We want a small recirculating chiller for lab benches: a box with its own tank that cools water or a glycol mix and pumps it through a condenser, a jacketed vessel or similar. Labs are being told to stop cooling with tap water. Plan on 2,000 a year. It stands among other kit, so keep it within 255 mm wide, 530 mm deep with hose tails and 440 mm high over everything, and 27 kg dry.

In a 22 °C room it should take 350 W out of liquid at 10 °C and 150 W at -10 °C, and hold the temperature within 0.5 K either way with a 200 W load. It must run on as little as 1.2 litres and take at least 3. Give us 0.3 bar at the outlet, and 0.1 bar of pull at the return, because some vessels are open or thin glass. We need 6 L/min through short hoses. Customers have 8 mm bore hose and M16x1 fittings, so the unit carries male M16x1 ports. It runs on 230 V, 50 Hz with a normal C13 cord, talks over USB B and nine-pin serial, and meets IP 21. The refrigerant must have a GWP under 150, and a flammable charge may not exceed 150 g.

Users must see the level and drain it from the front, and they must be able to clean the air filter without tools. A technician must be able to change the pump without opening the refrigerant circuit. We're a sheet-metal and refrigeration shop: there's no money for large press tools or large moulds, and only two people here may braze refrigerant pipe.

The designer's answer:

**What the small fill does to the problem**

The compressor adds about 200 W to the 350 W of cooling, so the room air carries away 550 W. The hardest case for control is the smallest fill: 1.2 L of water stores 1.2 x 4.19 = 5.0 kJ/K, so a 200 W error moves it 1 K in 25 s. The pump must also stay covered at that fill.

**Tank in front, machine behind**

The tank stands in front and the compressor behind it, with the condenser above the compressor. Stacking the tank on the compressor would shorten the case. But the compressor's top is 195 mm above the bench, and tank, pump and motor take another 309 mm, which makes 504 mm against the 440 allowed. A wide, shallow tank would save height, but 1.2 L spread over 200 x 300 mm is only 20 mm deep, and the pump needs 38 mm.

The tank measures 190 x 122 mm inside. The lower mark is 49.5 mm above its floor, so it holds at most 23.2 x 4.95 = 115 cl before coil and pump take their share. The five marks span 108 mm, or 2.5 L.

Side grilles would be blocked by neighbouring kit. A 120 mm fan therefore draws air in under the case, past the compressor, through the fins and out at the rear. At its free flow of 185 m3/h, 550 W warms the air by 9 K, and by more against the fins. The filter slides on rails under the base and comes out at the right by hand.

**Half a degree from a compressor that dislikes restarts**

Stopping and starting the compressor is simplest, but a three-minute rest at 200 W lets 1.2 L drift by 200 x 180 / 5,030 = 7 K. A heater working against full cooling would hold the temperature, at the price of several hundred watts more input. I let the compressor run and pulse a solenoid valve that sends hot gas to the evaporator. With 15 s on and 15 s off, 200 W either way gives 200 x 15 / 5,030 = 0.6 K in total, or 0.3 K each way.

Isobutane also meets the GWP limit, but it boils at -12 °C at atmospheric pressure. A coil cooling liquid to -10 °C would run under vacuum and draw air in at any leak. Propane stays above atmospheric pressure. I choose a 4 cm3 hermetic compressor and estimate a 60 g charge.

The condenser has 63 aluminium fins of 100 x 125 mm, about 1.45 m2, on ten copper hairpins. The evaporator's coil has about 2 m of 8 x 0.9 mm stainless tube in the liquid, 0.05 m2. At the 30 bar design pressure its wall sees 3.0 x 3.1 / 0.9 = 10 MPa. A 0.8 mm bore capillary meters the liquid without moving parts. It is wound on the suction line, which boils off liquid left in the vapour. A sealed switch stops the compressor at 27 bar.

**One shaft, two pressures**

Push and pull could come from two pumps. One motor at 3,200 rpm does both with two impellers in separate chambers. The 50 mm wheel has a tip speed of 8.4 m/s, and half of ρu² gives 0.35 bar. The 34 mm wheel gives 0.16 bar, draws from the return port and throws the liquid across the coil.

A pump outside the tank would need a shaft seal or a magnetic drive. Here the motor sits above the lid and an 8 mm shaft enters above the liquid, so no pressure seal is needed. A PPS bush guides its lower end. A float stops the pump at about 110 mm above the bench, 3 mm over that bush.

**A pump that leaves while the coil stays**

If pump and coil shared one lid, changing the pump would mean cutting brazed pipe. The coil is therefore welded into the lid, and pump, probe and float hang from a separate 3 mm deck over a hatch. Five screws hold the deck. Foam gaskets 3 mm thick are squeezed to 2 mm by metal stops under both.

**Cold, drips and mains in one case**

The tank has 10 mm of foam round it and 5 mm on the lid. With foam of 0.037 W/mK and 32 K across it, about 23 W leaks in. Foam also covers the hoses to the ports and the cold refrigerant pipes; the sight tube and the drain hose stay bare and may sweat, and a way out for their drips must be worked out. The shroud's top falls 1.5 degrees forward, away from the electrics, and a standpipe leads any overfill out under the case. Mains wires run on posts 15 mm above the base and up the left side; most low-voltage wires run under the shroud and up its right side.

A spark at a mains switch or at the compressor's starter or overload protector could light leaked propane. The inlet therefore has a fuse but no switch, as pulling the cord also cuts the mains, and starter and protector are types approved for propane.

**What we bend, mould, turn and buy**

At 2,000 a year, laser and brake suit the large sheet pieces; only the curled lips of the front panel's slot need a small press tool. The cover is one U of 1.5 mm DC01, bent at 12 mm inside radius and powder coated. Base, rear panel and shroud are galvanised steel. The tank has 1 mm walls of stainless 304, TIG welded and passivated.

Only small pieces are moulded. Pump casing, head, impellers and port block are PP with 30% glass, and cap and collar are plain PP; chamber walls, vanes and the cap's plug have draft. Ports, barbs and shaft are turned from 303, which cuts freely; turned pieces that get welded are 304. Most 6 mm copper lines bend at 12 mm, two diameters, with straight ends for their sockets.

We buy compressor, drier, valve, pressure switch, fan, motor, bush, sensors, 24 V supply, solid-state relay, C14 inlet, clips and fasteners.

**Torch first, plastics after**

1. Fit feet, rails and compressor to the base. Add the welded tank, then the lid with its coil.
2. Wire the rear panel on the bench, cover it with the condenser, and rivet it to the base.
3. Braze, leak-test, evacuate and charge the circuit. The two brazers are needed for this and for the condenser's return bends.
4. Fit the remaining foam and wiring mounts, then pump deck, fan, ports and hoses.
5. Fit the front panel with its keypad, then cover, cap and filter.

**Check against the brief**

- Size: met, 229.4 x 476 x 396.5 mm over screw heads, barbs and cap, within 255 x 530 x 440.
- Mass: open; rated 24.5 kg dry of the 27 allowed, so the larger compressor may add only 2.5 kg.
- 350 W at 10 °C: missed by estimate, at 340 W. A compressor with more displacement must go in before release, in a housing no larger as only 7 mm are free above it, with its output, capillary and charge worked out anew. It will draw more power and give the fan more heat to carry off. The model still has the 4 cm3 compressor with its capillary.
- 150 W at -10 °C: not shown; estimated at 170 W. If that leaves out the 23 W leak, 147 W remain, less the pump's heat, and the new compressor must cover both.
- 0.5 K: to be tested; 0.3 K by the sum above.
- Fill: met, from under 1.2 L to about 3.5 L, with 3 asked.
- 0.3 bar and 0.1 bar: to be tested; 0.35 and 0.16 bar calculated at no flow. At the lowest fill the ports stand about 240 mm above the liquid, which leaves 0.33 bar at the outlet, and the return pulls only once its line is full. How it fills from an open vessel must be settled before release.
- 6 L/min: to be tested. The 6 mm bore of the hose barbs is the throat, at 3.5 m/s and 0.06 bar each.
- M16x1 ports, 8 mm hose and C13 cord: met by male ports, DN 8 barbs and a C14 inlet.
- USB B and serial: sockets drawn; the link is to be tested.
- 230 V, 50 Hz: to be confirmed; the compressor's order must name 50 Hz.
- Glycol mix: to be tested; pressure, flow and control are so far worked out for water only.
- IP 21: to be tested. The fan guard's slots are 4 mm wide.
- Refrigerant: GWP met, about 3 against 150; the 60 g charge, with 150 g allowed, is to be confirmed at filling.
- Level and front drain: met, with a sight tube behind a slot and a plug at the front. Draining takes a 4 mm key and a low tray, as the drain has no hose tail outside.
- Filter cleaning without tools: met, but it needs about 200 mm free at the right, or the unit pulled forward. Dust that passes the mesh stays in the fins until the cover comes off.
- Pump change: met with the circuit closed. The filler collar, eight cover screws and the cover's earth wire come off first, then two hoses, two plugs, two cable ties and five deck screws. The hoses' ear clips must be renewed.
- Tooling limit: met; the fins need a press tool, but only for 100 x 125 mm, and the slot's lips one for 130 mm. The longest moulding, the port block, is 146 mm.
- Brazing limit: to be tested. At 1,700 hours a year each, two people have 1.7 hours for the 36 or so joints of a unit.

Other weak spots remain. Four load plugs on the control board differ only in colour, and must get housings that can't be swapped. Cooling falls in rooms warmer than 22 °C.

design.py (build123d, millimetres) builds the pieces and their assembly, and ends with product, the parts list, where each made piece names the folder of its shop programs. Its other words: bodies: what moves as one, the first standing still; joins: how the copies of a body hold; joints: a tree, each at 0 in the pose drawn; holds_by: the pair that keeps a setting, or hand, or load; stops: copies that meet at the end of a range; order: each copy with the way it comes from, and how far; show: about six seconds of the product at work; comes_out: pulls right out; along: threaded on before the wire is fixed; yearly: how many are made in a year; spec: the ratings, loads, sizes and flows of such a product; harnesses: wires and cables with their ends, holds and runs, cut to length; fills: oil, gas, sand, potting or vacuum in a vessel, not drawn. Part 1 of 4:

FILE: design.py
"""Compact recirculating chiller: an estimated 340 W at 10 °C, propane, a 3.5 L tank and a pressure and suction pump."""
import math

from build123d import *


# Case
WIDTH, DEPTH, HEIGHT = 225, 430, 385
SHEET, THIN = 1.5, 1
SKIRT, COVER_BEND, COVER_CORNER = 21, 12, 10
NOTCH_Y, NOTCH_W, NOTCH_TOP = 286.5, 189, 33  # the air filter comes out here
COAT_PLAY = 0.2
SIDE, ROOF = WIDTH / 2 - SHEET - COAT_PLAY, HEIGHT - SHEET - COAT_PLAY
FRONT, BACK = 10, DEPTH - 10
FACE, WALL = FRONT + SHEET, BACK - SHEET  # inner faces of the two panels
FOOT_H, FOOT_D, FOOT_SOLE, FOOT_SEAT = 32, 25, 20, 6
DECK = FOOT_H + SHEET
FEET = [(x, y) for x in (-90, 90) for y in (34, DEPTH - 24)]
SCREW_Y, SCREW_LOW, SCREW_HIGH = 21, 44, 359
COVER_SCREWS = [(y, z) for z in (SCREW_LOW, SCREW_HIGH) for y in (SCREW_Y, DEPTH - SCREW_Y)]
FLANGE, FLANGE_Z, TOP_FLANGE = 20, (54, 367), (96, 12)
BASE_RIM, BASE_LIP = 52, 66
PANEL_STUDS = [(x, SCREW_LOW) for x in (-50, 30)]
CLEAR = {3: 3.4, 4: 4.5, 5: 5.5, 6: 6.6}
CLINCH = {4: (5.4, 7.9), 5: (6.4, 8.7)}  # shank and body of a clinch nut
STANDOFF_D, STANDOFF_L, RIVET_HOLE = 4.2, 8, 4.1

# Front
SLOT_X, SLOT_Z, SLOT_L, SLOT_END = -86.5, 165.5, 130, 3
SLOT_W, SLOT_LIP = 6, 2 * SHEET  # the lips curl no tighter than the sheet is thick
LOW_MARK, MARK_PITCH, MARK_X, MARK_L, MARK_W = 112.5, 27, -76, 4, 0.6
MARKS = [LOW_MARK + k * MARK_PITCH for k in range(5)]  # 1 to 3.5 L
PAD_W, PAD_Z, PAD_R, PAD_STEP = 188, (262.5, 366), 4, (48, 33, 12.5)
DISPLAY_Z, WINDOW, PANE, PANE_T = 330, (54, 18), (60, 24), 0.8
KEY, KEY_R, EMBOSS = 10.5, 1.5, 0.2
FOIL, KEY_HOLE = 0.254, 14  # polyester of 10 mil, and the hole that it bends into
KEYS = [(-82, 24.5), (82, 24.5), (-17.5, -21.5), (0, -21.5), (17.5, -21.5)]  # from the display's middle
BOARD_T, BOARD_R = 1.6, 2
DISPLAY_BOARD, DISPLAY_POSTS = (184, 66), [(-69, 24.5), (69, 24.5), (-30, -26), (30, -26)]
DISPLAY_PLUGS = {"bus": (50, -15), "lamp": (-60, -15)}
DIGIT_PITCH, DIGIT_W, DIGIT_H, STROKE = 10.16, 5, 10, 0.9
LAMP_Y, LAMP_L = 21, 120
DRAIN_X, DRAIN_Z, DRAIN_NOTCH = 82.5, 51, 13
PLUG_D, PLUG_HEAD, PLUG_L, PLUG_KEY, PLUG_THREAD = 20, 4, 11, 4, 8
DRAIN_HEX, DRAIN_NOSE, DRAIN_THREAD, DRAIN_BODY, DRAIN_L, DRAIN_BORE = 16, 4.5, 12, 18, 36, 5.5
DRAIN_Y = FACE - DRAIN_NOSE

# Filler
FILLER = (70, 85)
CAP_D, CAP_H, CAP_STEP, COLLAR_D, COLLAR_H = 56, 8.5, 3, 52, 3
FILLER_D, FILLER_WALL, COLLAR_BORE, COLLAR_L, CAP_L = 45, 1.5, 34.7, 18, 12
COLLAR_RING, CAP_RING = (37.5, 2.5), (31, 2)  # bore and cord of the O-rings
COLLAR_GROOVES, CAP_GROOVE = (-7, -13), -7  # two rings hold the collar against the pull of the cap's one

# Tank
TANK_W, TANK_D, TANK_Y, TANK_FLOOR, TANK_TOP = 190, 122, 121, 62, 268
TANK_FRONT, TANK_BACK = TANK_Y - TANK_D / 2, TANK_Y + TANK_D / 2
RIM_W, RIM_T, LID_T = 13, 4, 2
GASKET, GASKET_SET, LID_STOP_D, LID_STOP_BORE = 3, 2, 7, 4.2  # closed-cell EPDM, squeezed until the lid lies on its stops
LID = TANK_TOP + RIM_T + GASKET_SET
LID_TOP = LID + LID_T
LID_SCREWS = [(i * (TANK_W + RIM_W) / 2, j * (TANK_D + RIM_W) / 2) for i in (-1, 0, 1) for j in (-1, 0, 1) if i or j]
TANK_STUDS = [(x, y) for x in (-55, 55) for y in (-41, 41)]
SPACER_D, SPACER_WALL = 14, 3
SPIGOT_D, SPIGOT_BORE, SPIGOT_L = 8, 6, 21
ELBOW, ELBOW_BEND, ELBOW_LEG, ELBOW_Z = (8, 1), 12, 25, (72, 256)  # the sight tube stands between two of them
OVERFLOW, OVERFLOW_AT, OVERFLOW_Z = (16, 1), (-32, -36), (22, 245)  # a standpipe that vents the tank and ends under the base
SUMP_Y, SUMP_D, SUMP_BORE, SUMP_H, SUMP_DEPTH = 100, 16, 12, 18, 16
FOAM, LID_FOAM, FOAM_H = 10, 5, TANK_TOP - TANK_FLOOR - 3
LID_FILLER, FOAM_TOP = (FILLER[0], FILLER[1] - TANK_Y), LID_TOP + LID_FOAM
PROBE, PROBE_L, FLOAT, FLOAT_L, FLOAT_H, FLOAT_TRAVEL = (-45, -17), 190, (55, 32), 183, 22, 4  # the float drops while the pump's bush is still covered
WELD_PLAY = 0.2

# Pump and sensors hang from a deck, which lifts out of a hatch in the lid while the coil stays
HATCH, HATCH_AT, HATCH_CLEAR, LAND_CLEAR, HATCH_T, HATCH_Z = (122, 75), (7.5, 8.5), 37, 29, 3, LID_TOP + GASKET_SET
HATCH_SCREWS = [(HATCH_AT[0] + i * (HATCH[0] + RIM_W) / 2, HATCH_AT[1] + j * (HATCH[1] + RIM_W) / 2) for i, j in ((-1, -1), (0, -1), (1, 0), (1, 1), (-1, 1))]
HATCH_TOP, PUMP_AT = HATCH_Z + HATCH_T, (0, 8)
PUMP_Y = TANK_Y + PUMP_AT[1]

# Pump, 3200 rpm: 0.35 bar at the large impeller, 0.16 bar at the small one
PUMP_Z, CHAMBER, PLASTIC, PLENUM, DRAFT, ROOT = 69, 8.5, 2.5, 8, 1, 0.6
PRESSURE_D, SUCTION_D, VANES, HUB_D, HUB_L, TIP_GAP = 50, 34, 6, 11, 6, 2.5
INLET_EYE, SUCTION_EYE, DISC_Z, DISC_T, VANE_H, VANE_T = 20, 16, 2.25, 2, 4.5, 1.6  # 1 of end play each way
PILLARS, PILLAR_D, PILLAR_TAP = [(x, y) for x in (-22, 22) for y in (-29, 29)], 8, 12
RISER_X, RISER_D, RISER_BORE, RISER_Z, RISER_BEND, RISER_REACH = 40, 12, 10, 118, 30, 56
NOZZLE_BORE, NOZZLE_WALL, NOZZLE_H, CUFF_Z, CUFF_L = 9, 1.7, 14, 104, 28
BUSH_D, BUSH_L, BUSH_FLANGE = 10, 7.5, (15, 1)
CASING_Z = PUMP_Z + SHEET + CHAMBER  # underside of the wall between the chambers
IMPELLER_Z = CASING_Z + PLASTIC / 2
PLATE_Z = CASING_Z + PLASTIC + CHAMBER
HEAD_Z = PLATE_Z + SHEET + PLENUM
HEAD_TOP = HEAD_Z + PLASTIC
BRACKET_D, BRACKET_H, BRACKET_BORE, BRACKET_TOP, BRACKET_SPIGOT, BRACKET_TAP = 55, 30, 32, 4, (35.8, 2.5), 7
BRACKET_SCREWS = [(23 * i, 23 * j) for i, j in ((1, 0), (0, 1), (-1, 0), (0, -1))]
MOTOR_D, MOTOR_L, MOTOR_PILOT, MOTOR_SHAFT_L, MOTOR_HOLES, MOTOR_Z = 42, 60, 17, 15, [(-12.5, 0), (12.5, 0)], HATCH_TOP + BRACKET_H
SHAFT_D, STUB_D, STUB_L, SEAT_D, SEAT_L, SHAFT_THREAD_L, FLAT = 8, 5.98, 14, 5, 2 * HUB_L, 7, 0.5
COUPLING_D, COUPLING_L, COUPLING_BORE, SET_SCREWS = 16, 24, 6, (7, 19)
COUPLING_Z = MOTOR_Z - MOTOR_SHAFT_L - STUB_L  # the two shafts butt, which sets the impellers' height
SHAFT_L = COUPLING_Z - IMPELLER_Z - HUB_L  # between its shoulders

# Ports, M16 x 1 with barbs for DN 8 hose, and hoses
PORT_Z, PORT_THREAD, PORT_HEX, PORT_HEX_L, PORT_NOSE, PORT_TAIL, PORT_BORE = 358, 16, 22, 8, 20, 22, 9
PORT_SEAT, DRAIN_SEAT, SEAT_DEPTH = 12.6, 12, 1.2  # recesses for O-rings of 1.5 cord
UNION_L, UNION_LIP, UNION_TAP, UNION_HOLE = 13, 2.5, 8.5, 10.3
BARB_COLLAR, BARB_COLLAR_L, BARB_L, BARB_BORE = 14.6, 2.5, 28, 6
BLOCK_T, BLOCK_W, BLOCK_EAR, BLOCK_SCREWS = 3, 40, 16, [(x, 0) for x in (-65, 0, 65)]
PORT_Y = BACK + PORT_HEX_L  # the hexagon's outer face
PORT_END = PORT_Y + PORT_NOSE
HOSE, SMALL_HOSE, SLEEVE, SLEEVE_WALL = (16, 2.25), (11, 1.75), (33, 9), 6
RISER_ROUTE = [(0, PUMP_Y, RISER_Z), (0, PUMP_Y, PORT_Z), (0, PUMP_Y + RISER_REACH, PORT_Z)]
HOSE_Y, DRAIN_HOSE_Y = (PUMP_Y + RISER_REACH - 20, BACK - 2), (DRAIN_Y + DRAIN_BODY + 3, SUMP_Y - 12)
SIGHT_Y, SIGHT_Z = 18, (ELBOW_Z[0] + ELBOW_BEND + 1, ELBOW_Z[1] - ELBOW_BEND - 1)
ELBOW_ROUTE = [(0, TANK_FRONT, 0), (0, SIGHT_Y, 0), (0, SIGHT_Y, ELBOW_LEG)]

# Air path
VENT, VENT_PITCH, VENT_COUNT = (36, 6), (10, 42), (14, 4)
FILTER_L, FILTER_W, FILTER_H, FILTER_TAB, FINGER_SLOT, MESH = 178, 182, 6, (14, 40), (13, 28), 0.4
RAIL_L, RAIL_DROP, STOP_X, MAGNET_D, MAGNET_T = 150, 7, -96, 4, 2
FILTER_X, FILTER_Z = STOP_X + MAGNET_T + FILTER_L / 2, FOOT_H - RAIL_DROP
FAN_S, FAN_T, FAN_PITCH, FAN_BORE, FAN_HUB, FAN_FLANGE = 120, 38, 105, 115.6, 54, 5
FAN_HOLES = [(i * FAN_PITCH / 2, j * FAN_PITCH / 2) for i in (-1, 1) for j in (-1, 1)]
GRILLE_SLOT, GRILLE_PITCH, GRILLE_ROWS = 4, 5.5, 21  # ISO 13857
GUARD, GUARD_SCREWS = (156, 136), [(x, z) for x in (-70, 70) for z in (-45, 45)]  # the fan comes out with its guard

# Refrigerant circuit
CORE_Y, CORE_Z, TUBE_PITCH, TUBES_DEEP, TUBES_HIGH = 312.5, 267.5, 25, 4, 5
FIN, FIN_PITCH, FIN_COUNT = 0.15, 2.5, 63
CORE_D, CORE_H, CORE_L = TUBES_DEEP * TUBE_PITCH, TUBES_HIGH * TUBE_PITCH, FIN_COUNT * FIN_PITCH
ROWS, LEVELS = ([(k - (count - 1) / 2) * TUBE_PITCH for k in range(count)] for count in (TUBES_DEEP, TUBES_HIGH))
CIRCUIT = [(y, z) for k, y in enumerate(ROWS[::-1]) for z in LEVELS[::(-1) ** k]]  # up and down from the rear row forward, against the air
HAIRPINS = len(CIRCUIT) // 2
SHROUD_X, SHROUD_Z, SHROUD_Y = 79, CORE_H / 2 + 1, CORE_Y - CORE_D / 2 - 2.5
SHROUD_RIVETS, TOP_RIVETS = [(x, z) for x in (-91, 91) for z in (-42.5, 42.5)], [(x, SHROUD_Z + 13) for x in (-65, 65)]
RIVETS = [(x, CORE_Z + z) for x, z in SHROUD_RIVETS + TOP_RIVETS] + [(x, SCREW_LOW) for x in (-60, 0, 60)]
TRAY_FALL, TRAY_RISE, TRAY_LIP, TRAY_NOSE = 1.5, 4, 10, 15  # the shroud's top leads drips forward, away from the electrics
TRAY = Plane((0, SHROUD_Y - CORE_Y, SHROUD_Z)).rotated((TRAY_FALL, 0, 0))
TUBE, LINE, CAPILLARY = (8, 0.9), (6, 0.75), (2, 0.6)  # diameter and wall; each line enters a socket with 0.1 of gap
SOCKET, MOUTH_X, LINE_X, LINE_BEND = 8, -88, -104, 12
HAIRPIN_LEG, RETURN_LEG = 172, 12
POT_Y, POT, POT_Z, POT_H = 280, (73, 66), DECK + 14, 148
MOUNTS, MOUNT_H = [(x, y) for x in (-85, 85) for y in (-35, 35)], 20
CLIP_D, CLIP_W, CLIP_T, CLIP_REACH = 6, 10, 1.2, 11
STUB_X, STUB_Y, STUB_Z, DISCHARGE_Y, DISCHARGE_Z = 80, 218, 175, 335, 85
POT_BOX, POT_PLATE = (66, 48, 20), Plane((POT[0] + 3, 5, 70), (0, 1, 0), (1, 0, 0))  # the compressor's terminal box, and the face that it stands on
STARTER, STARTER_X, STARTER_PITCH, STARTER_TAB_Z, CORD_GRIP = (12, 36), -25, 9, 6, (24, CLIP_REACH)
STARTER_FACE, POT_TAP, POT_TAPS = STARTER_X + STARTER[0] / 2, 8, [(*CORD_GRIP, 0), (STARTER_X, 0, POT_BOX[2] - SHEET)]  # M4, for cord grip and cover
SWING_X, SWING_Y, SWING_Z, CROSSING_X, CROSSING_Z = -96, 205, 155, -98, 275  # long legs let the compressor rock on its mounts
DRIER_D, DRIER_L, DRIER_X, DRIER_Y, DRIER_REACH = 19, 100, -63, 240, 17
DRIER_Z, DRIER_STUD = CORE_Z - SHROUD_Z + CLIP_T + DRIER_D / 2, (DRIER_X + DRIER_L / 2, DRIER_Y - DRIER_REACH)
COIL_X, COIL_Y, COIL_Z, COIL_PITCH, COIL_TURNS, COIL_BEND, COIL_IN, COIL_TOP = 85, 51, 70, 10.5, 4, 16, (-76, TANK_Y + 35), 314
WIND_R, WIND_PITCH, WIND_TURNS = 4.05, 2.5, 56  # the capillary is wound and soldered on the suction line, and boils off what liquid is left in it
WIND_X, WIND_Y = COIL_IN[0] + WIND_TURNS * WIND_PITCH, STUB_Y - WIND_R
SUCTION_OVER, BYPASS_OVER = 340, 352
REDUCER_D, REDUCER_HEAD, REDUCER_BORE, CHARGING_L, PINCH_L = 14, 18, 4, 60, 10
CAPILLARY_DEPTH = 15  # in drier and coil: its tips stand clear of the braze, which would run into the bore
FEED_SLANT, FEED_SEAT, FEED_RISE = 30, 11, 26  # it enters the reducer from above, square to a conical shoulder
SLANT = math.radians(FEED_SLANT)
IN_Y, OUT_Y, TAP_Z, TAP_X = CORE_Y + ROWS[-1], CORE_Y + ROWS[0], CORE_Z + LEVELS[0], MOUTH_X + SOCKET
CROSS_X, CROSS_Z, CROSS_ARM, LEAD_BEND = -100, TAP_Z - 30, 14, 10  # hot gas to condenser, bypass valve and pressure switch
CROSS_STOP, CUTOUT_L = CROSS_ARM - SOCKET, 46
VALVE, VALVE_Z, VALVE_L, VALVE_STUD = (-95, 366), 237, 70, (384, 245)
DISCHARGE_ROUTE = [(SOCKET - STUB_X, DISCHARGE_Y, DISCHARGE_Z), (SWING_X, DISCHARGE_Y, DISCHARGE_Z), (SWING_X, SWING_Y, DISCHARGE_Z),
                   (SWING_X, SWING_Y, SWING_Z), (CROSS_X, IN_Y, SWING_Z), (CROSS_X, IN_Y, CROSS_Z - CROSS_STOP)]
LEAD_ROUTE = [(CROSS_X, IN_Y, CROSS_Z + CROSS_STOP), (CROSS_X, IN_Y, TAP_Z), (TAP_X, IN_Y, TAP_Z)]
FEED_ROUTE = [(CROSS_X, IN_Y + CROSS_STOP, CROSS_Z), (CROSS_X, VALVE[1] + 20, CROSS_Z), (*VALVE, VALVE_Z - 15), (*VALVE, VALVE_Z + SOCKET)]
BYPASS_ROUTE = [(*VALVE, VALVE_Z + VALVE_L - SOCKET), (*VALVE, BYPASS_OVER), (*COIL_IN, BYPASS_OVER), (*COIL_IN, COIL_TOP + REDUCER_HEAD - SOCKET)]
LIQUID_ROUTE = [(TAP_X, OUT_Y, TAP_Z), (LINE_X, OUT_Y, TAP_Z), (LINE_X, DRIER_Y, DRIER_Z), (DRIER_X + SOCKET, DRIER_Y, DRIER_Z)]
SUCTION_ROUTE = [(-COIL_X, TANK_Y, COIL_TOP - SOCKET), (-COIL_X, TANK_Y, SUCTION_OVER), (CROSSING_X, STUB_Y, SUCTION_OVER), (CROSSING_X, STUB_Y, CROSSING_Z),
                 (STUB_X, STUB_Y, CROSSING_Z), (STUB_X, STUB_Y, STUB_Z - SOCKET)]
CAPILLARY_IN = [(DRIER_X + DRIER_L - CAPILLARY_DEPTH, DRIER_Y, DRIER_Z), (WIND_X, DRIER_Y, DRIER_Z), (WIND_X, WIND_Y, DRIER_Z + 25), (WIND_X, WIND_Y, CROSSING_Z)]
CAPILLARY_OUT = [(COIL_IN[0], WIND_Y, CROSSING_Z), (COIL_IN[0], WIND_Y, COIL_TOP + FEED_RISE),
                 (COIL_IN[0], COIL_IN[1] + FEED_RISE * math.tan(SLANT), COIL_TOP + FEED_RISE), (*COIL_IN, COIL_TOP), (*COIL_IN, COIL_TOP - CAPILLARY_DEPTH)]
COIL_LAPS = [(i * COIL_X, TANK_Y + j * COIL_Y, COIL_Z + (turn + rise) * COIL_PITCH)
             for turn in range(COIL_TURNS) for i, j, rise in ((1, -1, 0), (1, 1, 0.5), (-1, 1, 0.5), (-1, -1, 1))]
COIL_ROUTE = [(*COIL_IN, COIL_TOP), (*COIL_IN, COIL_Z), (COIL_IN[0], TANK_Y - COIL_Y, COIL_Z), *COIL_LAPS[:-1],
              (-COIL_X, TANK_Y, COIL_Z + (COIL_TURNS - 0.25) * COIL_PITCH), (-COIL_X, TANK_Y, COIL_TOP)]

# Electrics on the rear panel, as x and z
SUPPLY, SUPPLY_HOLES = (-50, 98), [(x, y) for x in (-37, 37) for y in (-31, 31)]
RELAY, RELAY_HOLES = (-55, 172), [(-23.8, 0), (23.8, 0)]
INLET, INLET_HOLES, INLET_CUT = (72, 85), [(-20, 0), (20, 0)], (27.5, 32.5)  # IEC 60320 C14
EARTHS = {"inlet": (34, 66), "supply": (42, 106), "compressor": (99, 108), "base": (99, 74), "cover": (0, 372)}  # a stud for each earth wire
CONTROL, CONTROL_BOARD, CONTROL_POSTS = (52, 160), (100, 76), [(x, y) for x in (-45, 45) for y in (-33, 33)]
SERIAL, JACK_PITCH, JACK_THREAD, USB, USB_LUGS = (-14, -27), 25, (2.84, 0.635), (24, -26), 12  # nine-pin D-sub with 4-40 jack screws, and USB B
SERIAL_CUT = (21.2, 11.4)  # IEC 60807-3, rear mounted: 20.5 wide over its round corners; the row of five lies below
JACKS = [(SERIAL[0] + side * JACK_PITCH / 2, SERIAL[1]) for side in (-1, 1)]
CONTROL_PLUGS = {"supply": (-42, -14.5), "relay": (-42, 18), "fan": (-31, 31), "pump": (-17, 31), "float": (-3, 31), "probe": (11, 31), "bus": (28, 31),
                 "valve": (-39, -24.5)}

# Wiring. Mains runs low along the base and up the left side; 24 V and signals run under the shroud and up its right side, each in its own lane
BASE_EARTHS, FRONT_EARTH, COVER_EARTH = {"base rear": (99, 345), "base front": (0, 38)}, (0, 90), (12, 385)  # the cover's stud is under its roof
TERMINAL_T, TAB_L, TAB_SEAT, EARTH_TAB = 0.8, 8, 6.5, (8, 11)
SIDE_CLIP = (386, 295)
FAN_LEAD, LEAD_HOLE, LEAD_BORE, LEAD_NOTCH = (382, 244), 14, 10, 6  # the fan's plug passes the grommet, and its lead the notch beside the fan
TIE_SLOT, TIE_BRIDGE, POST_THREAD = (4, 1.6), 1.4, (1.5, 11)
SADDLE, SADDLE_HOLE, POST_D, POST_H = (7, 9, 4.5), 4.8, 9, 15  # saddles snap into inner sheets; posts go on studs where a sheet stays closed
SHROUD_SIDE, SHROUD_UNDER, CABLE_RAIL_X = SHROUD_X + SHEET, CORE_Z - SHROUD_Z - SHEET, SHROUD_X + 3 * SHEET
MAINS_Y, CUTOUT_X, POWER_Y, SIGNAL_Y, BUS_X = 380, -70, 368, SIDE_CLIP[0] + CLIP_REACH, 101  # the lanes
CABLE_RAIL_H, PUMP_LANE, SENSOR_LANE, BUS_LANE, RAIL_FRONT, RAIL_PLUGS = 44, 11, 24, 37, -7, 40  # the tray's right lip is a rail that keeps wires and plugs dry
FLOOR_SADDLES = {"valve left": (-50, 376), "valve right": (0, 376), "power floor": (60, POWER_Y), "signal floor": (70, 384)}
WALL_SADDLES = {"valve wall": (-1, SIGNAL_Y, 224), "power wall": (1, POWER_Y, 218), "pump wall": (1, POWER_Y, 310), "signal wall": (1, SIGNAL_Y, 228)}
RAIL_SADDLES = {"pump rear": (85, PUMP_LANE), "pump front": (RAIL_FRONT, PUMP_LANE), "signal rear": (100, (SENSOR_LANE + BUS_LANE) / 2),
                "sensor front": (RAIL_FRONT, SENSOR_LANE), "bus front": (RAIL_FRONT, BUS_LANE)}
BASE_POSTS, SHROUD_POSTS = {"mains left": (-70, MAINS_Y), "mains middle": (36, MAINS_Y), "mains right": (88, 362)}, {"cutout rear": 356, "cutout front": 300}
LID_POSTS, LAMP_POST, TRAY_POST = {"lid rear": (BUS_X, 50), "lid front": (BUS_X, -54)}, (-98, 275), (-15, 120)
DECK_POSTS, DECK_TURNS = {"probe deck": (37, -14), "sensor deck": (57, 49), "pump deck": (30, 49)}, (-55, 0, -45)

UP, DOWN = (Align.CENTER, Align.CENTER, Align.MIN), (Align.CENTER, Align.CENTER, Align.MAX)


def shifted(origin, points):
    return [(origin[0] + x, origin[1] + y) for x, y in points]


def to_front(x, y, z):
    return Location((x, y, z), (90, 0, 0))


def to_back(x, y, z):
    return Location((x, y, z), (-90, 0, 0))


def to_side(x, y, z, side=1):
    return Location((x, y, z), (0, side * 90, 0))


def to_floor(x, y, z):
    return Location((x, y, z), (180, 0, 0))


def folded(plane, line, t, start, end, bend=None):
    """Sheet of thickness t, bent square along a centre line in the plane, from start to end across it."""
    way, radius, points = sum(plane.z_dir), (bend or t) + t / 2, [Vector(p) for p in line]
    with BuildPart() as sheet:
        with BuildSketch(plane.offset(way * start)):
            with BuildLine():
                last = points[0]
                for before, corner, after in zip(points, points[1:], points[2:]):
                    leg = Line(last, corner + (before - corner).normalized() * radius)
                    last = corner + (after - corner).normalized() * radius
                    TangentArc(leg @ 1, last, tangent=leg % 1)
                Line(last, points[-1])
            trace(line_width=t)
        extrude(amount=way * (end - start))
    return sheet.part


def turned(*profile):
    """A round body from its outline of (radius, z), end to end."""
    with BuildPart() as body:
        with BuildSketch(Plane.XZ):
            Polygon((0, profile[0][1]), *profile, (0, profile[-1][1]), align=None)
        revolve(axis=Axis.Z)
    return body.part


def drilled(d, depth):
    """The room that a twist drill leaves, down from z = 0."""
    with BuildPart() as hole:
        Cylinder(d / 2, depth, align=DOWN)
        with Locations(to_floor(0, 0, -depth)):
            Cone(d / 2, 0, d / 2 / math.tan(math.radians(59)), align=UP)
    return hole.part


def swept(path, d, wall):
    with BuildPart() as tube:
        with BuildSketch(Plane(path @ 0, z_dir=path % 0)):
            Circle(d / 2)
            Circle(d / 2 - wall, mode=Mode.SUBTRACT)
        sweep(path=path)
    return tube.part


def bent_tube(route, bend, d, wall):
    """A tube through the corners of a route, with its first end at the origin."""
    with BuildLine() as path:
        FilletPolyline(*[Vector(p) - Vector(route[0]) for p in route], radius=bend)
    return swept(path.wire(), d, wall)


def u_tube(leg, d, wall):
    r = TUBE_PITCH / 2
    with BuildLine() as path:
        Line((-r, 0, 0), (-r, 0, leg))
        ThreePointArc((-r, 0, leg), (0, 0, leg + r), (r, 0, leg))
        Line((r, 0, leg), (r, 0, 0))
    return swept(path.wire(), d, wall)


def make_tube(length, d, wall):
    with BuildPart() as tube:
        Cylinder(d / 2, length, align=UP)
        Hole(d / 2 - wall)
    return tube.part


def roots(part, *heights):
    """The inside corners of a moulding that lie at these heights."""
    return [edge for z in heights for edge in part.edges().filter_by_position(Axis.Z, z - 0.01, z + 0.01)
            if edge.bounding_box().size.Z < 0.01 and edge.is_interior]


def tail(d, end):
    """Outline of a hose tail's bead, up to its tip at z = end."""
    return [(d / 2, end - 5), (d / 2 + 0.5, end - 3.5), (d / 2 + 0.5, end - 3), (d / 2 - 0.2, end)]


# ---------------------------------------------------------------- case
def make_cover():
    x, top = (WIDTH - SHEET) / 2, HEIGHT - SHEET / 2
    with BuildPart() as cover:
        add(folded(Plane.XZ, [(-x, SKIRT), (-x, top), (x, top), (x, SKIRT)], SHEET, 0, DEPTH, COVER_BEND))
        fillet(cover.edges().filter_by(Axis.X).group_by(Axis.Z)[0], COVER_CORNER)
        with BuildSketch(Plane.YZ):
            with Locations((NOTCH_Y, SKIRT)):
                RectangleRounded(NOTCH_W, 2 * (NOTCH_TOP - SKIRT), 2)
        extrude(amount=WIDTH, mode=Mode.SUBTRACT)
        with Locations(*[to_side(0, y, z) for y, z in COVER_SCREWS]):
            Hole(CLEAR[4] / 2 + 0.25)
        with Locations((*FILLER, HEIGHT)):
            Hole(FILLER_D / 2 - 0.5)
    return cover.part


def end_panel(face, inward):
    """A panel that fills the cover's section, with a flange at each side for the upper screws and one under the roof."""
    x, y, z, (low, high), (half, reach) = SIDE - SHEET / 2, face + inward * SHEET / 2, ROOF - SHEET / 2, FLANGE_Z, TOP_FLANGE
    with BuildPart() as panel:
        with BuildSketch(Plane.XZ.offset(-y)) as outline:
            with Locations((0, (FOOT_H + ROOF) / 2)):
                Rectangle(2 * SIDE, ROOF - FOOT_H)
            fillet(outline.vertices().group_by(Axis.Y)[-1], COVER_BEND)
            with Locations((-SIDE, (low + high) / 2), (SIDE, (low + high) / 2)):
                Rectangle(6 * SHEET, high - low + 2 * SHEET, mode=Mode.SUBTRACT)  # bend reliefs
            with Locations((0, ROOF)):
                Rectangle(2 * (half + SHEET), 6 * SHEET, mode=Mode.SUBTRACT)  # two more just under the roof
        extrude(amount=SHEET / 2, both=True)
        add(folded(Plane.XY, [(-x, face + inward * FLANGE), (-x, y), (x, y), (x, face + inward * FLANGE)], SHEET, low, high))
        add(folded(Plane.YZ, [(y, high), (y, z), (face + inward * reach, z)], SHEET, -half, half))
        with Locations(to_side(0, face + inward * (SCREW_Y - FRONT), SCREW_HIGH)):
            Cylinder(CLINCH[4][0] / 2, WIDTH, mode=Mode.SUBTRACT)
    return panel.part


def make_front_panel():
    with BuildPart() as panel:
        add(end_panel(FRONT, 1))
        with BuildSketch(Plane.XZ.offset(-FRONT)):
            with Locations((SLOT_X, SLOT_Z)):
                RectangleRounded(SLOT_W + 2 * SLOT_LIP, SLOT_L + 2 * SLOT_END, SLOT_END)
            with Locations((DRAIN_X, DRAIN_Z)):
                RegularPolygon(DRAIN_HEX / 2 + 0.4, 6, major_radius=False, rotation=30)  # keeps the fitting from turning
                Rectangle(DRAIN_NOTCH, DRAIN_Z, align=(Align.CENTER, Align.MAX))
            with Locations((0, DISPLAY_Z)):
                RectangleRounded(PANE[0] + 0.6, PANE[1] + 0.6, 2)
                with Locations(*KEYS):
                    Circle(KEY_HOLE / 2)
                with Locations(*DISPLAY_POSTS):
                    Circle(STANDOFF_D / 2)
        extrude(amount=-SHEET, mode=Mode.SUBTRACT)
        with BuildSketch(Plane.XY.offset(SLOT_Z)):  # the slot's lips curl in toward the sight tube
            with Locations((SLOT_X, FRONT + SLOT_LIP)):
                with GridLocations(SLOT_W + 2 * SLOT_LIP, 0, 2, 1):
                    Circle(SLOT_LIP)
                    Circle(SLOT_LIP - SHEET, mode=Mode.SUBTRACT)
                Rectangle(SLOT_W + 2 * SLOT_LIP, SLOT_LIP, align=(Align.CENTER, Align.MAX), mode=Mode.INTERSECT)
        extrude(amount=SLOT_L / 2, both=True)
        with Locations(*[to_back(MARK_X, FRONT, z) for z in MARKS]):
            Box(MARK_L, MARK_W, 0.3, align=UP, mode=Mode.SUBTRACT)
    return panel.part


def make_rear_panel():
    holes = {RIVET_HOLE: RIVETS, SLEEVE[0] - 1: [(-RISER_X, PORT_Z), (RISER_X, PORT_Z)], 4: EARTHS.values(), 3.2: shifted(CONTROL, JACKS),
             CLEAR[3]: shifted(SUPPLY, SUPPLY_HOLES) + shifted(INLET, INLET_HOLES), STANDOFF_D: shifted(CONTROL, CONTROL_POSTS),
             CLINCH[4][0]: shifted(RELAY, RELAY_HOLES) + shifted((0, CORE_Z), GUARD_SCREWS) + shifted((0, PORT_Z), BLOCK_SCREWS)}
    with BuildPart() as panel:
        add(end_panel(BACK, -1))
        with BuildSketch(Plane.XZ.offset(-BACK)) as openings:
            with Locations(*shifted(CONTROL, [SERIAL])):
                Trapezoid(*SERIAL_CUT, 80)
            fillet(openings.vertices(), 2)
            for d, places in holes.items():
                with Locations(*places):
                    Circle(d / 2)
            with Locations((0, CORE_Z)):
                RectangleRounded(FAN_S + 2, FAN_S + 2, 5)
                with Locations((FAN_S / 2, 0)):
                    SlotOverall(2 * LEAD_NOTCH, LEAD_NOTCH)
            with Locations(INLET):
                RectangleRounded(*INLET_CUT, 2)
            with Locations(*shifted(CONTROL, [USB])):
                RectangleRounded(13.5, 12.5, 1)
        extrude(amount=SHEET, mode=Mode.SUBTRACT)
    return panel.part


def make_fan_guard():
    with BuildPart() as guard:
        with BuildSketch():
            RectangleRounded(*GUARD, 6)
            for row in range(GRILLE_ROWS):
                y = (row - (GRILLE_ROWS - 1) / 2) * GRILLE_PITCH
                third = round(math.sqrt(FAN_BORE ** 2 - 4 * y ** 2) / 3)
                with Locations((0, y)), GridLocations(third, 0, 3, 1):
                    SlotOverall(third - 2, GRILLE_SLOT, mode=Mode.SUBTRACT)
        extrude(amount=SHEET)
        with Locations(*FAN_HOLES, *GUARD_SCREWS):
            Hole(CLEAR[4] / 2)
    return guard.part


def make_base():
    x, z, front, back, corner = SIDE - SHEET / 2, FOOT_H + SHEET / 2, FACE + SHEET / 2, WALL - SHEET / 2, 3.25
    holes = {CLINCH[5][0]: FEET, CLEAR[6]: shifted((0, TANK_Y), TANK_STUDS), 6: shifted((0, POT_Y), MOUNTS),
             4: [*BASE_EARTHS.values(), *BASE_POSTS.values()], OVERFLOW[0] + 4: shifted((0, TANK_Y), [OVERFLOW_AT])}
    with BuildPart() as base:
        add(folded(Plane.XZ, [(-x, BASE_RIM), (-x, z), (x, z), (x, BASE_RIM)], SHEET, front + corner, back - corner))
        add(folded(Plane.YZ, [(front, BASE_LIP), (front, z), (back, z), (back, BASE_RIM)], SHEET, corner - x, x - corner))
        with Locations((-x, DEPTH / 2, BASE_RIM), (x, DEPTH / 2, BASE_RIM)):  # the sides run on past the corners, for their nuts
            Box(SHEET, WALL - FACE - 1, BASE_RIM - DECK - 2 * SHEET, align=DOWN)
        with BuildSketch(Plane.XY.offset(FOOT_H)):
            for d, places in holes.items():
                with Locations(*places):
                    Circle(d / 2)
            with Locations((0, NOTCH_Y)), GridLocations(*VENT_PITCH, *VENT_COUNT):
                SlotOverall(*VENT, rotation=90)
        extrude(amount=SHEET, mode=Mode.SUBTRACT)
        with Locations(*[to_side(0, y, z) for y, z in COVER_SCREWS[:2]]):
            Hole(CLINCH[4][0] / 2)
        with Locations(*[to_front(x, FACE, z) for x, z in PANEL_STUDS]):
            Hole(3, SHEET)
        with Locations(to_front(DRAIN_X, FACE, DRAIN_Z)):
            Hole(DRAIN_THREAD / 2 + 0.15, SHEET)
        with Locations(*[to_back(x, WALL, z) for x, z in RIVETS[-3:]]):
            Hole(RIVET_HOLE / 2, SHEET)
    return base.part


def make_foot():
    with BuildPart() as foot:
        Cone(FOOT_D / 2, FOOT_SOLE / 2, FOOT_H, align=UP)
        fillet(foot.edges().group_by(Axis.Z)[-1], 1.5)
        with Locations((0, 0, FOOT_SEAT)):
            Cone(5.5, 6, FOOT_H - FOOT_SEAT, align=UP, mode=Mode.SUBTRACT)  # room for screw and washer
        Hole(CLEAR[5] / 2)
    return foot.part


def make_filter_rail():
    y, top, low = (FILTER_W + THIN) / 2 + 1, -THIN / 2, -RAIL_DROP - THIN / 2
    return folded(Plane.YZ, [(y + 14, top), (y, top), (y, low), (y - 9, low)], THIN, -RAIL_L / 2, RAIL_L / 2)


def make_filter_stop():
    middle, width = -THIN / 2, FILTER_TAB[1]
    return folded(Plane.XZ, [(-11.5, middle), (middle, middle), (middle, -RAIL_DROP - THIN)], THIN, -width / 2, width / 2)


def make_filter_frame():
    x, y, z, corner, (reach, tab) = (FILTER_L - THIN) / 2, (FILTER_W - THIN) / 2, THIN / 2, 2.5, FILTER_TAB
    with BuildPart() as frame:
        add(folded(Plane.YZ, [(-y, FILTER_H), (-y, z), (y, z), (y, FILTER_H)], THIN, corner - x, x - corner))
        add(folded(Plane.XZ, [(-x, FILTER_H), (-x, z), (x, z), (x, FILTER_H)], THIN, corner - y, y - corner))
        with Locations((x, 0)):
            Box(2 * corner, tab + 3, FILTER_H, align=UP, mode=Mode.SUBTRACT)
            with BuildSketch():
                with Locations((x, 0)):
                    RectangleRounded(2 * reach, tab, 5)  # to pull it out by
        extrude(amount=THIN)
        with BuildSketch():
            RectangleRounded(FILTER_L - 26, FILTER_W - 20, 5)
            with Locations((x + reach - 3.5 - FINGER_SLOT[0] / 2, 0)):
                RectangleRounded(*FINGER_SLOT, 4)
        extrude(amount=THIN, mode=Mode.SUBTRACT)
    return frame.part


def make_filter_mesh():
    with BuildPart() as mesh:
        with BuildSketch():
            Rectangle(FILTER_L - 8, FILTER_W - 6)
            with GridLocations(5, 0, 31, 1):
                Rectangle(3.5, FILTER_W - 22, mode=Mode.SUBTRACT)
        extrude(amount=MESH)
    return mesh.part


def keypad_outline():
    x, (low, high), (wide, narrow, rise) = PAD_W / 2, [z - DISPLAY_Z for z in PAD_Z], PAD_STEP
    half = [(narrow, low + rise), (wide, low), (x, low), (x, high)]
    with BuildSketch() as outline:
        Polygon(*half, *[(-a, b) for a, b in half[::-1]], align=None)
        fillet(outline.vertices(), PAD_R)
        RectangleRounded(*WINDOW, 1, mode=Mode.SUBTRACT)
    return outline.face()


def make_keypad():
    with BuildPart() as keypad:
        extrude(keypad_outline(), amount=FOIL)
        for z, mode in ((FOIL, Mode.ADD), (0, Mode.SUBTRACT)):  # embossed keys
            with BuildSketch(Plane.XY.offset(z)):
                with Locations(*KEYS):
                    RectangleRounded(KEY, KEY, KEY_R)
            extrude(amount=EMBOSS, taper=45, mode=mode)
    return keypad.part


def make_display_pane():
    with BuildPart() as pane:
        with BuildSketch():
            RectangleRounded(*PANE, 2)
        extrude(amount=PANE_T)
    return pane.part


def board(size, holes):
    with BuildPart() as laminate:
        with BuildSketch():
            RectangleRounded(*size, BOARD_R)
        extrude(amount=BOARD_T)
        with Locations(*holes):
            Hole(1.6)
    return laminate.part


def make_display_board():
    return board(DISPLAY_BOARD, DISPLAY_POSTS)


def make_control_board():
    with BuildPart() as laminate:
        add(board(CONTROL_BOARD, CONTROL_POSTS))
        with Locations(USB), GridLocations(USB_LUGS, 0, 2, 1):
            Hole(1.15)
        with Locations(*JACKS):
            Hole(1.6)
    return laminate.part


# ---------------------------------------------------------------- filler and drain
def groove(root, cord, z):
    """An outside groove for an O-ring, its flanks open by 5 degrees."""
    half, flare = 0.65 * cord, 3 * math.tan(math.radians(5))
    with BuildPart() as room:
        with BuildSketch(Plane.XZ) as section:
            Polygon((root, z - half), (root + 3, z - half - flare), (root + 3, z + half + flare), (root, z + half), align=None)
            fillet(section.vertices().group_by(Axis.X)[0], cord / 4)
        revolve(axis=Axis.Z)
    return room.part


def make_filler_collar():
    r, (bore, cord) = FILLER_D / 2 - FILLER_WALL - 0.15, COLLAR_RING
    with BuildPart() as collar:
        add(turned((r - 0.7, -COLLAR_L), (r - 0.2, 1.5 - COLLAR_L), (r, 0), (COLLAR_D / 2, 0), (COLLAR_D / 2, COLLAR_H)))
        fillet(roots(collar.part, 0), ROOT)
        add([groove(bore / 2 + 0.3, cord, z) for z in COLLAR_GROOVES], mode=Mode.SUBTRACT)
        r = COLLAR_BORE / 2
        add(turned((r - 0.13, -COLLAR_L), (r + 0.06, COLLAR_H - 1.5), (r + 0.6, COLLAR_H)), mode=Mode.SUBTRACT)
    return collar.part


def make_filler_cap():
    r, under, (bore, cord) = COLLAR_BORE / 2 - 0.2, CAP_H - CAP_STEP, CAP_RING
    with BuildPart() as cap:
        add(turned((COLLAR_D / 2, 0), (COLLAR_D / 2, CAP_STEP), (CAP_D / 2, CAP_STEP), (CAP_D / 2 - 0.1, CAP_H)))
        fillet(cap.edges().group_by(Axis.Z)[-1], 1)
        Cone(COLLAR_D / 2 - 1.1, COLLAR_D / 2 - 1.2, under, align=UP, mode=Mode.SUBTRACT)
        add(turned((r - 0.8, -CAP_L), (r - 0.25, 1.5 - CAP_L), (r, under)))  # the plug
        add(turned((r - 2.5, -CAP_L), (r - 2.7, under)), mode=Mode.SUBTRACT)
        fillet(roots(cap.part, CAP_STEP, under), ROOT)
        add(groove(bore / 2 + 0.15, cord, CAP_GROOVE), mode=Mode.SUBTRACT)
    return cap.part


PLUG_PROFILE = [(PLUG_D / 2 - 0.3, -PLUG_HEAD), (PLUG_D / 2, 0.3 - PLUG_HEAD), (PLUG_D / 2, 0), (PLUG_THREAD / 2, 0),
                (PLUG_THREAD / 2, PLUG_L - 0.7), (PLUG_THREAD / 2 - 0.7, PLUG_L)]
PLUG_SOCKET, PLUG_PILOT, PLUG_NECK, PLUG_RELIEF = 2.5, (4.1, 3), 6.6, 2


def make_drain_plug():
    with BuildPart() as plug:
        add(turned(*PLUG_PROFILE))  # M8 x 1
        add(make_tube(PLUG_RELIEF, PLUG_THREAD, (PLUG_THREAD - PLUG_NECK) / 2), mode=Mode.SUBTRACT)
        with Locations(to_floor(0, 0, -PLUG_HEAD)):
            add(drilled(*PLUG_PILOT), mode=Mode.SUBTRACT)
        with BuildSketch(Plane.XY.offset(-PLUG_HEAD)):
            RegularPolygon(PLUG_KEY / 2, 6, major_radius=False)
        extrude(amount=PLUG_SOCKET, mode=Mode.SUBTRACT)
    return plug.part


DRAIN_PROFILE = [(DRAIN_THREAD / 2, DRAIN_NOSE), (DRAIN_THREAD / 2, DRAIN_BODY - 0.7),
                 (DRAIN_THREAD / 2 - 0.7, DRAIN_BODY), (SPIGOT_D / 2, DRAIN_BODY), *tail(SPIGOT_D, DRAIN_L)]
DRAIN_TAP, DRAIN_DRILL = 13, 15


def make_drain_fitting():
    with BuildPart() as fitting:
        with BuildSketch():
            RegularPolygon(DRAIN_HEX / 2, 6, major_radius=False)
        extrude(amount=DRAIN_NOSE)
        add(turned(*DRAIN_PROFILE))
        Hole(DRAIN_BORE / 2)
        with Locations(to_floor(0, 0, 0)):
            add(drilled(PLUG_THREAD - 1, DRAIN_DRILL), mode=Mode.SUBTRACT)
            CounterBoreHole(PLUG_THREAD / 2, DRAIN_SEAT / 2, SEAT_DEPTH, DRAIN_TAP)  # M8 x 1
    return fitting.part


# ---------------------------------------------------------------- tank
def make_tank_shell():
    x, back = (TANK_W + THIN) / 2, (TANK_D + THIN) / 2
    front = -TANK_D / 2 - THIN
    with BuildPart() as shell:
        add(folded(Plane.XY, [(-x, front), (-x, back), (x, back), (x, front)], THIN, 0, TANK_TOP - TANK_FLOOR))
        fillet(shell.edges().filter_by(Axis.X).group_by(Axis.Z)[0].group_by(Axis.Y)[0], 2 * THIN)
    return shell.part


def make_tank_floor():
    front = -(TANK_D + THIN) / 2
    with BuildPart() as floor:
        add(folded(Plane.YZ, [(front, TANK_TOP - TANK_FLOOR), (front, THIN / 2), (TANK_D / 2, THIN / 2)], THIN, -TANK_W / 2, TANK_W / 2))
        fillet(floor.edges().filter_by(Axis.Z).group_by(Axis.Y)[-1], THIN)
        with Locations((DRAIN_X, SUMP_Y - TANK_Y)):
            Hole(SUMP_BORE / 2)
        with Locations(OVERFLOW_AT):
            Hole((OVERFLOW[0] + WELD_PLAY) / 2)
        with Locations(*[to_front(SLOT_X, 0, z - TANK_FLOOR) for z in ELBOW_Z]):
            Hole((ELBOW[0] + WELD_PLAY) / 2)
    return floor.part


def lid_blank(t, screw_hole, open_middle):
    with BuildPart() as plate:
        with BuildSketch():
            RectangleRounded(TANK_W + 2 * RIM_W, TANK_D + 2 * RIM_W, RIM_W / 2)
            if open_middle:
                RectangleRounded(TANK_W, TANK_D, THIN, mode=Mode.SUBTRACT)
        extrude(amount=t)
        with Locations(*LID_SCREWS):
            Hole(screw_hole / 2)
    return plate.part


def make_tank_rim():
    return lid_blank(RIM_T, 4, True)  # tapped M4


def make_lid_gasket():
    return lid_blank(GASKET, LID_STOP_D, True)  # as cut, before the lid squeezes it


def make_lid_stop():
    return make_tube(GASKET_SET, LID_STOP_D, (LID_STOP_D - LID_STOP_BORE) / 2)


def hatch(land, clear):
    """The hatch's outline with a land round it, kept clear of the filler."""
    with BuildSketch() as outline:
        with Locations(HATCH_AT):
            Rectangle(HATCH[0] + 2 * land, HATCH[1] + 2 * land)
        with Locations(LID_FILLER):
            Circle(clear, mode=Mode.SUBTRACT)
        fillet(outline.vertices(), RIM_W / 2)
    return outline.face()


def pierced(blank, holes):
    with BuildPart() as plate:
        add(blank)
        for d, places in holes:
            with Locations(*places):
                Hole(d / 2)
    return plate.part

COIL_LEGS = [(COIL_IN[0], COIL_IN[1] - TANK_Y), (-COIL_X, 0)]
DECK_RISERS = shifted(PUMP_AT, [(-RISER_X, 0), (RISER_X, 0)])


def make_tank_lid():
    with BuildPart() as lid:
        add(lid_blank(LID_T, CLEAR[4], False))
        extrude(hatch(0, HATCH_CLEAR), amount=LID_T, mode=Mode.SUBTRACT)
    return pierced(lid.part, [(FILLER_D - 2 * FILLER_WALL, [LID_FILLER]), (TUBE[0] + WELD_PLAY, COIL_LEGS), (CLINCH[4][0], HATCH_SCREWS)])


def make_deck_gasket():
    with BuildPart() as gasket:
        extrude(hatch(RIM_W, LAND_CLEAR), amount=GASKET)  # as cut
        extrude(hatch(0, HATCH_CLEAR), amount=GASKET, mode=Mode.SUBTRACT)
    return pierced(gasket.part, [(LID_STOP_D, HATCH_SCREWS)])


def make_pump_deck():
    with BuildPart() as deck:
        extrude(hatch(RIM_W, LAND_CLEAR), amount=HATCH_T)
    return pierced(deck.part, [(BRACKET_SPIGOT[0] + 0.2, [PUMP_AT]), (RISER_D + WELD_PLAY, DECK_RISERS), (8.3, [PROBE, FLOAT]),
                               (CLEAR[4], HATCH_SCREWS + shifted(PUMP_AT, PILLARS)), (CLEAR[3], shifted(PUMP_AT, BRACKET_SCREWS))])


def make_overflow():
    return make_tube(OVERFLOW_Z[1] - OVERFLOW_Z[0], *OVERFLOW)


def make_sight_elbow():
    return bent_tube(ELBOW_ROUTE, ELBOW_BEND, *ELBOW)


SPIGOT_PROFILE = [(SPIGOT_D / 2, 0), *tail(SPIGOT_D, SPIGOT_L)]


def make_spigot():
    with BuildPart() as spigot:
        add(turned(*SPIGOT_PROFILE))
        Hole(SPIGOT_BORE / 2)
    return spigot.part


def make_sump():
    with BuildPart() as sump:
        Cylinder(SUMP_D / 2, SUMP_H, align=DOWN)
        Hole(SUMP_BORE / 2, SUMP_DEPTH)
        with Locations(to_front(0, -SUMP_D / 2, DRAIN_Z - TANK_FLOOR)):
            Hole((SPIGOT_D + WELD_PLAY) / 2, SUMP_D / 2)
    return sump.part


def make_tank_spacer():
    return make_tube(TANK_FLOOR - DECK, SPACER_D, SPACER_WALL)


FILLER_L = ROOF - 1 - LID_TOP
FILLER_SLEEVE = (HEIGHT - SHEET + 1 - FOAM_TOP, FILLER_D + 2 * LID_FOAM, LID_FOAM)  # as cut: the roof presses on it, so that spills stay outside


def make_filler_tube():
    return make_tube(FILLER_L, FILLER_D, FILLER_WALL)


def make_filler_sleeve():
    return make_tube(*FILLER_SLEEVE)


def make_riser():
    return bent_tube(RISER_ROUTE, RISER_BEND, RISER_D, (RISER_D - RISER_BORE) / 2)


FOAM_W, FOAM_D = TANK_W + 2 * (THIN + FOAM), TANK_D + 2 * THIN


def make_side_foam(width=FOAM_D):
    with BuildPart() as foam:
        Box(width, FOAM_H, FOAM, align=(Align.CENTER, Align.MIN, Align.MIN))
    return foam.part


def make_rear_foam():
    return make_side_foam(FOAM_W)


def make_front_foam():
    with BuildPart() as foam:
        add(make_rear_foam())
        with BuildSketch():
            with Locations(*[(-FOAM_W / 2, z - TANK_FLOOR) for z in ELBOW_Z]):
                SlotCenterToCenter(FOAM_W + 2 * SLOT_X, ELBOW[0])
        extrude(amount=FOAM, mode=Mode.SUBTRACT)
    return foam.part


def make_floor_foam():
    with BuildPart() as foam:
        with BuildSketch():
            Rectangle(FOAM_W, FOAM_D + 2 * FOAM)
            with Locations(*TANK_STUDS):
                Circle(SPACER_D / 2 + 0.5, mode=Mode.SUBTRACT)
            with Locations(OVERFLOW_AT):
                Circle(OVERFLOW[0] / 2 + 0.5, mode=Mode.SUBTRACT)
            with Locations((DRAIN_X, SUMP_Y - TANK_Y - TANK_D / 2)):
                SlotCenterToCenter(TANK_D, SUMP_D + 2, rotation=90, mode=Mode.SUBTRACT)
        extrude(amount=FOAM)
    return foam.part


def make_lid_foam():
    with BuildPart() as foam:
        with BuildSketch():
            RectangleRounded(TANK_W + 2 * RIM_W + 2, TANK_D + 2 * RIM_W + 2, RIM_W / 2)
            with Locations(*[(x - TANK_W / 2, y) for x, y in COIL_LEGS]):
                SlotCenterToCenter(TANK_W, TUBE[0] + 1, mode=Mode.SUBTRACT)
        extrude(amount=LID_FOAM)
        extrude(hatch(RIM_W + 0.5, LAND_CLEAR - 0.5), amount=LID_FOAM, mode=Mode.SUBTRACT)
    return pierced(foam.part, [(FILLER_D, [LID_FILLER]), (8, LID_SCREWS), (POST_D, LID_POSTS.values())])


def make_deck_foam():
    with BuildPart() as foam:
        extrude(hatch(RIM_W - 1, LAND_CLEAR + 1), amount=LID_FOAM)
        with Locations(*HATCH_SCREWS):
            Box(RIM_W + 2, RIM_W + 2, LID_FOAM, align=UP, mode=Mode.SUBTRACT)
    return pierced(foam.part, [(BRACKET_D + 0.5, [PUMP_AT]), (RISER_D, DECK_RISERS), (17, [PROBE, FLOAT]), (8, shifted(PUMP_AT, PILLARS)),
                               (POST_D, DECK_POSTS.values())])


# ---------------------------------------------------------------- pump
def pump_plate(t, holes):
    with BuildPart() as plate:
        with BuildSketch() as outline:
            Polygon((56, 0), (26, 35), (-26, 35), (-56, 0), (-26, -35), (26, -35), align=None)
            fillet(outline.vertices(), 12)
        extrude(amount=t)
        for x, d in holes:
            with Locations((x, 0)):
                Hole(d / 2)
        with Locations(*PILLARS):
            Hole(CLEAR[4] / 2)
    return plate.part


def make_inlet_plate():
    return pump_plate(SHEET, [(0, INLET_EYE)])


def make_suction_plate():
    return pump_plate(SHEET, [(0, SUCTION_EYE), (RISER_X, RISER_BORE)])


def boss(bore, height, wall=PLASTIC):
    """A moulded tube, drafted inside and out."""
    lean = height * math.tan(math.radians(DRAFT / 2))
    with BuildPart() as tube:
        Cone(bore / 2 + wall, bore / 2 + wall - lean, height, align=UP)
        Cone(bore / 2, bore / 2 + lean, height, align=UP, mode=Mode.SUBTRACT)
    return tube.part


def make_pump_casing():
    with BuildPart() as casing:
        add(pump_plate(PLASTIC, [(0, HUB_D + 1.2), (RISER_X, RISER_BORE)]))
        for wall, taper, mode in ((PLASTIC, DRAFT, Mode.ADD), (0, -DRAFT, Mode.SUBTRACT)):  # pressure chamber and its outlet
            with BuildSketch(Plane.XY.rotated((180, 0, 0))):
                Circle(PRESSURE_D / 2 + TIP_GAP + wall)
            extrude(amount=CHAMBER, taper=taper, mode=mode)
            with BuildSketch(Plane.XY.rotated((180, 0, 0))):
                SlotCenterPoint((RISER_X - 11, 6.5), (RISER_X, 0), RISER_BORE + 1 + 2 * wall)
            extrude(amount=CHAMBER, taper=taper, mode=mode)
        with BuildSketch(Plane.XY.offset(PLASTIC)):  # suction chamber, open to the tank on four sides
            Circle(SUCTION_D / 2 + TIP_GAP + PLASTIC)
            Circle(SUCTION_D / 2 + TIP_GAP, mode=Mode.SUBTRACT)
            for angle in (0, 90):
                Rectangle(PRESSURE_D, 10, rotation=angle, mode=Mode.SUBTRACT)
        extrude(amount=CHAMBER, taper=DRAFT)
        with Locations((RISER_X, 0, PLASTIC)):
            add(boss(RISER_BORE, CHAMBER))
        with Locations(*[(x, y, PLASTIC) for x, y in PILLARS], *[to_floor(x, y, 0) for x, y in PILLARS]):
            add(boss(CLEAR[4], CHAMBER))
        fillet(roots(casing.part, 0, PLASTIC), ROOT)
    return casing.part


def make_pump_head(seat=BUSH_D):
    with BuildPart() as head:
        add(pump_plate(PLASTIC, [(RISER_X, NOZZLE_BORE), (-RISER_X, NOZZLE_BORE)]))
        for wall, taper, mode in ((PLASTIC, DRAFT, Mode.ADD), (0, -DRAFT, Mode.SUBTRACT)):  # from the return riser to the eye
            with BuildSketch(Plane.XY.rotated((180, 0, 0))):
                with Locations((-RISER_X / 2, 0)):
                    SlotCenterToCenter(RISER_X, SUCTION_EYE + 2 * wall)
            extrude(amount=PLENUM, taper=taper, mode=mode)
        with Locations(to_floor(RISER_X, 0, 0)):
            add(boss(NOZZLE_BORE, PLENUM))
        with Locations(*[to_floor(x, y, 0) for x, y in PILLARS]):
            add(boss(CLEAR[4], PLENUM))
        with Locations((-RISER_X, 0, PLASTIC), (RISER_X, 0, PLASTIC)):
            add(boss(NOZZLE_BORE, NOZZLE_H, NOZZLE_WALL))
        add(turned((BUSH_FLANGE[0] / 2 + 0.1, PLASTIC), (BUSH_FLANGE[0] / 2, BUSH_L - BUSH_FLANGE[1])))
        fillet(roots(head.part, 0, PLASTIC), ROOT)
        Hole(seat / 2)  # reamed for the bush, which the liquid lubricates
    return head.part


def impeller(d):
    with BuildPart() as wheel:
        with Locations((0, 0, DISC_Z)):
            Cylinder(d / 2, DISC_T, align=UP)
        Cylinder(HUB_D / 2, HUB_L, align=UP)
        with BuildSketch(Plane.XY.offset(DISC_Z + DISC_T)):
            with PolarLocations((d + HUB_D + 3) / 4, VANES):
                SlotOverall((d - HUB_D - 5) / 2, VANE_T)
        extrude(amount=VANE_H, taper=DRAFT)
        fillet(roots(wheel.part, DISC_Z, DISC_Z + DISC_T), ROOT)
        with BuildSketch():
            Circle(SEAT_D / 2 + 0.05)
            split(bisect_by=Plane.YZ.offset(SEAT_D / 2 - FLAT + 0.05), keep=Keep.BOTTOM)
        extrude(amount=HUB_L, mode=Mode.SUBTRACT)
    return wheel.part


def make_pressure_impeller():
    return impeller(PRESSURE_D)


def make_suction_impeller():
    return impeller(SUCTION_D)


SHAFT_TIP = -SEAT_L - SHAFT_THREAD_L
SHAFT_LOW = [(1.5, SHAFT_TIP), (2, SHAFT_TIP + 0.5), (2, -SEAT_L), (SEAT_D / 2, -SEAT_L), (SEAT_D / 2, 0), (SHAFT_D / 2, 0)]
